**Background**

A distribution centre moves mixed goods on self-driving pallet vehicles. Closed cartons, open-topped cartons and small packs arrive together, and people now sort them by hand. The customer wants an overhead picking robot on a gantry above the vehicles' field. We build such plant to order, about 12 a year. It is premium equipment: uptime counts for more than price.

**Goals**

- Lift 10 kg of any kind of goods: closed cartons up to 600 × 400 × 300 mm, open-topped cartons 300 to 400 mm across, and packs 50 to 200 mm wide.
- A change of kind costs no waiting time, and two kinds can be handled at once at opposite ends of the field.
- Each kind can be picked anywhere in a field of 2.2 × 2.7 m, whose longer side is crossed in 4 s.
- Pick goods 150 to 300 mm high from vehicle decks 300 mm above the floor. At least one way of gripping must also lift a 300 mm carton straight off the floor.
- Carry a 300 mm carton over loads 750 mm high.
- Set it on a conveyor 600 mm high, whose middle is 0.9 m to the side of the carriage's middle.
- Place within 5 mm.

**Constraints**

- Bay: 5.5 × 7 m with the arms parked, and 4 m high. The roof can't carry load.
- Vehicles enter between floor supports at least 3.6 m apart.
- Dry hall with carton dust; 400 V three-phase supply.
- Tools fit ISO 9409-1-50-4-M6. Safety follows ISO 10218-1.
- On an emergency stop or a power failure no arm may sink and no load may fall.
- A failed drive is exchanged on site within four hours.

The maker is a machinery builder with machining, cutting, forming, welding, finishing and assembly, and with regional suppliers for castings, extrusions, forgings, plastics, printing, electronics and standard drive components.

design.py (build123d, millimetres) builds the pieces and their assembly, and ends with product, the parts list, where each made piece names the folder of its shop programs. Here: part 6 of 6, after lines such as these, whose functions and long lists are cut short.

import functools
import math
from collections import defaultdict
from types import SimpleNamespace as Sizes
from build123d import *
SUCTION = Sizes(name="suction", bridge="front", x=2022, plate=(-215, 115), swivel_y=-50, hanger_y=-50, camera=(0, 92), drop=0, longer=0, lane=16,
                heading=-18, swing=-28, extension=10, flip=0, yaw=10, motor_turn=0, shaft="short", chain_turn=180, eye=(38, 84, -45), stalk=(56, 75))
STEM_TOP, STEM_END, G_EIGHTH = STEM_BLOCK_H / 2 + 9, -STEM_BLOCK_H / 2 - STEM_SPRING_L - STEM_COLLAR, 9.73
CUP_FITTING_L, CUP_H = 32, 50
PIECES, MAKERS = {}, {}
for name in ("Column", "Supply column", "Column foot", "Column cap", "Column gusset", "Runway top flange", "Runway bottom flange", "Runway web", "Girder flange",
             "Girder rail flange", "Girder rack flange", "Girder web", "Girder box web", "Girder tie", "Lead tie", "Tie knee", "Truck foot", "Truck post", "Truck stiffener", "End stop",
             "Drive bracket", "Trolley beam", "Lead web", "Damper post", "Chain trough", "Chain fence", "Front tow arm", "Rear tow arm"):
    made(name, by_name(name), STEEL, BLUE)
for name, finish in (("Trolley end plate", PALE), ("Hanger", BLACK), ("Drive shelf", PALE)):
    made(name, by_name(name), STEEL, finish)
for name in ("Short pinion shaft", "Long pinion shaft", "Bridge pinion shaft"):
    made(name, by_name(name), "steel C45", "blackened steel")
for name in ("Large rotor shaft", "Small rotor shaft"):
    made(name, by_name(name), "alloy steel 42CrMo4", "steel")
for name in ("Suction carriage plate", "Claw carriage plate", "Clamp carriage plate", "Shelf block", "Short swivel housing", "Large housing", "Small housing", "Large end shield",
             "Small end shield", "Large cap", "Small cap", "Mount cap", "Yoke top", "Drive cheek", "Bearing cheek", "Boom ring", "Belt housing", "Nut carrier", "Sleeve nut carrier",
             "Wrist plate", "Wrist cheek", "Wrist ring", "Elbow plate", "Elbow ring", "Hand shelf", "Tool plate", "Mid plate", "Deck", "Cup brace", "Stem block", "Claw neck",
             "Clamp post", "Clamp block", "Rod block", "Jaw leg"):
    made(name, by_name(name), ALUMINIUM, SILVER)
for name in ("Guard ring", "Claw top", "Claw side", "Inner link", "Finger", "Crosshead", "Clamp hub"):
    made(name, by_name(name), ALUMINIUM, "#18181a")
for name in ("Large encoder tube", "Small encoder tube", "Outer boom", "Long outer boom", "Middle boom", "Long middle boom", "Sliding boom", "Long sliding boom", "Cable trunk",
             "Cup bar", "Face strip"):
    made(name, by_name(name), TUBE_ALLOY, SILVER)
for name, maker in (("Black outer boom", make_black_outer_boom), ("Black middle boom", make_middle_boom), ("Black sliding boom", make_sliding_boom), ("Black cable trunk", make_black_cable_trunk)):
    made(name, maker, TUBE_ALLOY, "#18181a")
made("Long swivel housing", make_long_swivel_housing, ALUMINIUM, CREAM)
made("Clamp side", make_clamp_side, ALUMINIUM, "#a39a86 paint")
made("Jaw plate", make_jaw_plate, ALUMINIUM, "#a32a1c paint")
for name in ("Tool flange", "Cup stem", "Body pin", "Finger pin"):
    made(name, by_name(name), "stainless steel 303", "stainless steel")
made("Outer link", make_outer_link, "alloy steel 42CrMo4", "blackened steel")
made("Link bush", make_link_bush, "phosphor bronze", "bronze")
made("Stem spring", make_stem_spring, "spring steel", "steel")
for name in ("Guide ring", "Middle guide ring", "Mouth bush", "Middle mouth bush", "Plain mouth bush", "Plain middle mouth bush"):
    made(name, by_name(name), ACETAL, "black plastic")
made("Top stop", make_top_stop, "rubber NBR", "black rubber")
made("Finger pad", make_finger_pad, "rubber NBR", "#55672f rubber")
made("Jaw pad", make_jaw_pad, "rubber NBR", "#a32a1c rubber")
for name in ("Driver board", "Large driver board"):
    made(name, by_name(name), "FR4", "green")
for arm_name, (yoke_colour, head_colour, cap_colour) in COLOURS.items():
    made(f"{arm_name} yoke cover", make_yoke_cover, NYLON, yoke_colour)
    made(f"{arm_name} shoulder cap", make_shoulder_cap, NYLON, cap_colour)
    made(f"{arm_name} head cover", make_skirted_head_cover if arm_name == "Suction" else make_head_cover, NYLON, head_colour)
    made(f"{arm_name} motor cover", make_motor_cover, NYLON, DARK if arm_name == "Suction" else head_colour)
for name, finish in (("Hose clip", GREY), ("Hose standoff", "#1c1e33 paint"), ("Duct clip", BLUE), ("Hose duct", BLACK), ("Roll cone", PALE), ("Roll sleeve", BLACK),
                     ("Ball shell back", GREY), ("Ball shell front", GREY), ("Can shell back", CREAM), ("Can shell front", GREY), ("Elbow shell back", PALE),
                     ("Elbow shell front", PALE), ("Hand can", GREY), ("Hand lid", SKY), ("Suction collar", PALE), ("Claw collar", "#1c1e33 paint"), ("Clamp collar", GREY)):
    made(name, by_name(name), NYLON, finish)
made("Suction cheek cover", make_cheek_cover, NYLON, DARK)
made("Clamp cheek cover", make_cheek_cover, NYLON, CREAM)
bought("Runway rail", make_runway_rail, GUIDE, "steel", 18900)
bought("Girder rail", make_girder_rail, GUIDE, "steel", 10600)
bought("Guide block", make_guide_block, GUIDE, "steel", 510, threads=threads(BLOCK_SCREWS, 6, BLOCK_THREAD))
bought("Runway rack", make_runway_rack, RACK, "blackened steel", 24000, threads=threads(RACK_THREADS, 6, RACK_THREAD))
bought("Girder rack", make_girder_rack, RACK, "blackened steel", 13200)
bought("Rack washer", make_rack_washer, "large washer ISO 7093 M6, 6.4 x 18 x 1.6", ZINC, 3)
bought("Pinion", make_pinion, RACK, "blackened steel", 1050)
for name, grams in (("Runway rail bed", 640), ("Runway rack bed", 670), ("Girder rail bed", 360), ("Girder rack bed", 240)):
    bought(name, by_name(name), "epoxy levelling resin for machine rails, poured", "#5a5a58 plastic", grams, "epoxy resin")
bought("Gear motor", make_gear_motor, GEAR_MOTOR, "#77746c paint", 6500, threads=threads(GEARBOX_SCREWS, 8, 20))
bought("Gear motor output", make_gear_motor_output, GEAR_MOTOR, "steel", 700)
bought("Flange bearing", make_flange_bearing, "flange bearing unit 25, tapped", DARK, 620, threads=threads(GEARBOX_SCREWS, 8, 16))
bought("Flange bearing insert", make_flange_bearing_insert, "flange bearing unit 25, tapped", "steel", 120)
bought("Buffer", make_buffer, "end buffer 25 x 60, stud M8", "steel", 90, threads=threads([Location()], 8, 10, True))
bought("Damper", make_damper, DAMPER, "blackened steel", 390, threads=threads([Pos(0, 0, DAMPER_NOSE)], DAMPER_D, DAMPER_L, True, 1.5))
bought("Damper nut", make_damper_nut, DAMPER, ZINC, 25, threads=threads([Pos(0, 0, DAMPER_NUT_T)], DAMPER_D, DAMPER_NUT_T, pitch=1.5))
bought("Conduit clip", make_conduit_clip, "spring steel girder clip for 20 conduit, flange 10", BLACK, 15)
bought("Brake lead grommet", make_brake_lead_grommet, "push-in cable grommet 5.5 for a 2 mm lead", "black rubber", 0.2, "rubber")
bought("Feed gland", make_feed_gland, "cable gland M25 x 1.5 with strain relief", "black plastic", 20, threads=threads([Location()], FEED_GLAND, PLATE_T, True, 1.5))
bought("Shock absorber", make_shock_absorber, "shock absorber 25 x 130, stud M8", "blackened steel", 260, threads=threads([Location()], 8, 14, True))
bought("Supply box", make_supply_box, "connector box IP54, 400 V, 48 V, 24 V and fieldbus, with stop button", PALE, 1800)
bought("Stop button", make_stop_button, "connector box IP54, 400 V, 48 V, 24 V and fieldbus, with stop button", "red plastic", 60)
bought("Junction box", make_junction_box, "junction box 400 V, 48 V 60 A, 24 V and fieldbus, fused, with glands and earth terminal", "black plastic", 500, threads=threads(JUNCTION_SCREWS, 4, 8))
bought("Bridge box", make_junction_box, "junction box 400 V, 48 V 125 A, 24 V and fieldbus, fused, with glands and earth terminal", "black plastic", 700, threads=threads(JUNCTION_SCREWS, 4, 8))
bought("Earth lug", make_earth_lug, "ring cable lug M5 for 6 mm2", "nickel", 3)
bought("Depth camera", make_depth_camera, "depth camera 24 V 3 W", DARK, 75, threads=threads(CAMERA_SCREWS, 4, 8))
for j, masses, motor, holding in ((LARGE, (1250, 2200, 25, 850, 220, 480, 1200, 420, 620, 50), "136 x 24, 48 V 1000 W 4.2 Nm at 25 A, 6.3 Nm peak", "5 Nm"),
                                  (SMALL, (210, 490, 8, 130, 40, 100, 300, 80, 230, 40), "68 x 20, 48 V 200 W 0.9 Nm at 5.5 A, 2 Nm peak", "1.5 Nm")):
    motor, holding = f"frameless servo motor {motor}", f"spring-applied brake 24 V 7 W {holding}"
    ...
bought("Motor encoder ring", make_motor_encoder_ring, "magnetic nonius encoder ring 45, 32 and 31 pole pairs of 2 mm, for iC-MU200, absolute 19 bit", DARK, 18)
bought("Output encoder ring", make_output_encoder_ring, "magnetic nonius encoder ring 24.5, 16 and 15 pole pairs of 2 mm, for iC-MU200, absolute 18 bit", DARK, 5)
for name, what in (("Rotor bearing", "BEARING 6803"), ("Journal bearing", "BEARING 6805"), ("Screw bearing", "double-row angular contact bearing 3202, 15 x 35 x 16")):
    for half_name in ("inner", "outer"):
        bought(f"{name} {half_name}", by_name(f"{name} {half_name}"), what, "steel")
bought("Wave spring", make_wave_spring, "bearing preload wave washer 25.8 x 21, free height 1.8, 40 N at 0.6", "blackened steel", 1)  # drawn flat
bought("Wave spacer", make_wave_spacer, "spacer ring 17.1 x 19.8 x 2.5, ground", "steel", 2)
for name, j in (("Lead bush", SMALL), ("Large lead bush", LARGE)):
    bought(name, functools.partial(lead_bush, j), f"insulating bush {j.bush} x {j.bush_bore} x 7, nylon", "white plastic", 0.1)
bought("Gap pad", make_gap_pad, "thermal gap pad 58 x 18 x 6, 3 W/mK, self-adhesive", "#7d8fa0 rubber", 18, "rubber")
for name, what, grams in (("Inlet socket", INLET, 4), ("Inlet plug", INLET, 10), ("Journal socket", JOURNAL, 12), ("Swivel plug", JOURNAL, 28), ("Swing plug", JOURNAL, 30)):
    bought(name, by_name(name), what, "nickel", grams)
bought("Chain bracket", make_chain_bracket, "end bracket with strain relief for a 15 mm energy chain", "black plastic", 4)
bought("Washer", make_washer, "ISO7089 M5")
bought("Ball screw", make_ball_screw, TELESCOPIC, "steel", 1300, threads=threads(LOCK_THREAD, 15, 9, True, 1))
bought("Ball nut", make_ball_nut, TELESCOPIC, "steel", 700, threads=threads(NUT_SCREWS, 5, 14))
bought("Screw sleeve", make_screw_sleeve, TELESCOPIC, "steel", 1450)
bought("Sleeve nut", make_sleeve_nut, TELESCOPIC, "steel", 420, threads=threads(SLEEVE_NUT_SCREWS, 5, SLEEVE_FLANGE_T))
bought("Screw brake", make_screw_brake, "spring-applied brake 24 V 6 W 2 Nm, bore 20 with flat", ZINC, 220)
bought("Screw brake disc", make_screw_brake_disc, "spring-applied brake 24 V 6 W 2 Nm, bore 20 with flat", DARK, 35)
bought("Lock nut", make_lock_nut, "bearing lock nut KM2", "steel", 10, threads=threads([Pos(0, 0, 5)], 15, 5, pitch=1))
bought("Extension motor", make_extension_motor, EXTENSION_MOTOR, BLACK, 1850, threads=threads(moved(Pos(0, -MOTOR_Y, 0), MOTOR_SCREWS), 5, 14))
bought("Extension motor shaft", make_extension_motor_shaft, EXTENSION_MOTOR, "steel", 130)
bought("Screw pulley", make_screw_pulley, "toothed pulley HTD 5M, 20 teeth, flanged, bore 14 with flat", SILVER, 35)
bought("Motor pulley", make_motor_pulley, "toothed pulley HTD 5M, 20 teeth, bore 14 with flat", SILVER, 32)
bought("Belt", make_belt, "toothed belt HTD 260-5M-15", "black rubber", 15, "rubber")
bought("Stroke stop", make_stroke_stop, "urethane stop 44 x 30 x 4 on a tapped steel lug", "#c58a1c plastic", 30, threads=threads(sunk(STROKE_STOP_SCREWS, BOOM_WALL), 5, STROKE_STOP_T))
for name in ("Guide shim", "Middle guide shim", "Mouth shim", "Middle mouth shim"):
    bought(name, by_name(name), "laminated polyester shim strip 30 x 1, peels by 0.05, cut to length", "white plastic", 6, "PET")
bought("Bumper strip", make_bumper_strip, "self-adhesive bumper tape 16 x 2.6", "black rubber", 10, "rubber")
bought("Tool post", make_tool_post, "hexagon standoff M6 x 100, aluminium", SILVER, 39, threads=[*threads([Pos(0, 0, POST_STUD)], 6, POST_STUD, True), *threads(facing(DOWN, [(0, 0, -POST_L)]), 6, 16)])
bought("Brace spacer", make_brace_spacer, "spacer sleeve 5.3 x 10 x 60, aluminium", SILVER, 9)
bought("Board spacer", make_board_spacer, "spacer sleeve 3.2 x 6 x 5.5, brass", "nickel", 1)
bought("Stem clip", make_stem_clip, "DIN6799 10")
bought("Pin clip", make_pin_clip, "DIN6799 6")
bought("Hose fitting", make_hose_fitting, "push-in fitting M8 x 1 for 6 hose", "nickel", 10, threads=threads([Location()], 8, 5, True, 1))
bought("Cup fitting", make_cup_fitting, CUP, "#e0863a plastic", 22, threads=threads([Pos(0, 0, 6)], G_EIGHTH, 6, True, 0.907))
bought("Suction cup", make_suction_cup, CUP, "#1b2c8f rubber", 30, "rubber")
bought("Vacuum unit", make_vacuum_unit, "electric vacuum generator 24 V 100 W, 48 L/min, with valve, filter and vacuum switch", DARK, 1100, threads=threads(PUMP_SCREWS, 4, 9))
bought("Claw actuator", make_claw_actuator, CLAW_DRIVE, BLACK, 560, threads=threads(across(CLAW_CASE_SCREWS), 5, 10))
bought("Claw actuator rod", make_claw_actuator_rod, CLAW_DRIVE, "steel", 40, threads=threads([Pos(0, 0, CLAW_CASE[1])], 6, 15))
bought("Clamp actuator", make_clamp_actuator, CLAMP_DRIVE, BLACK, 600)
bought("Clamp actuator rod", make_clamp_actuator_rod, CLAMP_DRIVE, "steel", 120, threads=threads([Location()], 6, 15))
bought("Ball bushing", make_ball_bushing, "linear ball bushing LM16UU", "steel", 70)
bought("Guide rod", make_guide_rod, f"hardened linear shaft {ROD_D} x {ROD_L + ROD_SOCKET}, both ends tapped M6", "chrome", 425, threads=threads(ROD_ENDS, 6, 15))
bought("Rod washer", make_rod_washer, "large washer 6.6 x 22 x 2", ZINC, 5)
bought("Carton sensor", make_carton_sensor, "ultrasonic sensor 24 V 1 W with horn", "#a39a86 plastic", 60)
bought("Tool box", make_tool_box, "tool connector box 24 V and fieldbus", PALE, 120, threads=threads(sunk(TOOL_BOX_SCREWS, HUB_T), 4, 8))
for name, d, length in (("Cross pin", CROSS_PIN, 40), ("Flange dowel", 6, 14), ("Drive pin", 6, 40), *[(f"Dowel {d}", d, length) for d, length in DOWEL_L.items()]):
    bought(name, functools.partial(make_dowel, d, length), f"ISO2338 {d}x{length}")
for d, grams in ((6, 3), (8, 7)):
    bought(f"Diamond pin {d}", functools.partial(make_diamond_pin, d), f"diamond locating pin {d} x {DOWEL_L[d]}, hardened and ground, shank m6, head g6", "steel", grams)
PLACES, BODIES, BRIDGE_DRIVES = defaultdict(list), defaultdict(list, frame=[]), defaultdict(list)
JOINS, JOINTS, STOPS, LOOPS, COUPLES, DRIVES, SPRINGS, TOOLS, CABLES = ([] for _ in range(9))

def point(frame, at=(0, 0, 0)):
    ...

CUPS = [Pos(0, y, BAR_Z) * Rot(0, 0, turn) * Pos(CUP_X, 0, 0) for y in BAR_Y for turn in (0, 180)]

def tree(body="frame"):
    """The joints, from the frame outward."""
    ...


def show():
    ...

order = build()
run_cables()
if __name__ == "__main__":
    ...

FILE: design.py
    product = {
        "name": "Overhead picking robot with three arms",
        "yearly": 12,
        "pieces": PIECES,
        "bodies": dict(BODIES),
        "joins": JOINS,
        "joints": tree(),
        "stops": STOPS,
        "loops": LOOPS,
        "couples": COUPLES,
        "springs": SPRINGS,
        "drives": DRIVES,
        "tools": TOOLS,
        # The cabinet is left out: its three rails and the fieldbus end at the supply box on the near left column.
        # 400 V, 32 A: seven gear motors with their own drivers, brakes and encoders.
        # 48 V: 125 A to a bridge (2 x 35 mm2), 60 A to a trolley (2 x 16 mm2), for the five joints and the extension motor of its arm; the controller holds their sum under that.
        # 24 V, 10 A a trolley, in two rails: one for camera, vacuum unit and carton sensor, one for the two tool actuators.
        # A battery in the cabinet, 24 V 40 Ah, carries the first of these rails through a power failure.
        # Supply box - runway chain - bridge box - bridge motors and girder chain - trolley junction box - its motor, camera, swivel, swing and hose.
        # The hose carries the leads of the extension motor, whose driver also works the screw brake, and of the wrist and the tool, which cross the stroke in the boom's chain.
        # Roll feeds pitch, and pitch feeds turn, through their hollow shafts; every joint is closed on the bench and plugged in on the arm.
        # Each joint's driver board has the three half bridges of its motor, the output of its brake, and the read heads of its two encoder rings.
        # Phase currents, rated and for two seconds: 25 and 38 A at a large joint, 5.5 and 12 A at a small one, 17 and 50 A at an extension motor.
        # Branches, each fused in the junction box: large joint and extension motor 2.5 mm2, 25 A; wrist 1.5 mm2, 16 A.
        # Each 400 V cable has its earth core; the supply column, both bridges and the three carriage plates have an earth lead and screw of their own.
        # The stop button, and the gates of the cell's fence, open the contactors of the 400 V, 48 V and 24 V actuator rails and the boards' enable line.
        # All brakes close without current, so that the jaws keep their load; the vacuum unit stays on for the same reason.
        # The ranges of the rotary joints and the distances between bridges and trolleys are safety-rated soft limits (ISO 10218-1, 5.12.3), each from two encoders.
        "cables": CABLES,
        "order": order,
        "show": show(),
        "spec": {
            "grams": 2100000,
            "volts": 400,
            "mates": [["Tool flange-1", "PCD 50"]],
            # Air is drawn up each cup's stem at 0.6 bar below the room; pump and valves are inside the vacuum unit
            "flows": [{"of": "air", "bar": 0.6, "bore": 3, "in": point(SUCTION.tool * at, (0, 0, STEM_END - CUP_FITTING_L)), "out": point(SUCTION.tool * at, (0, 0, STEM_TOP + 2))} for at in CUPS],
        },
    }
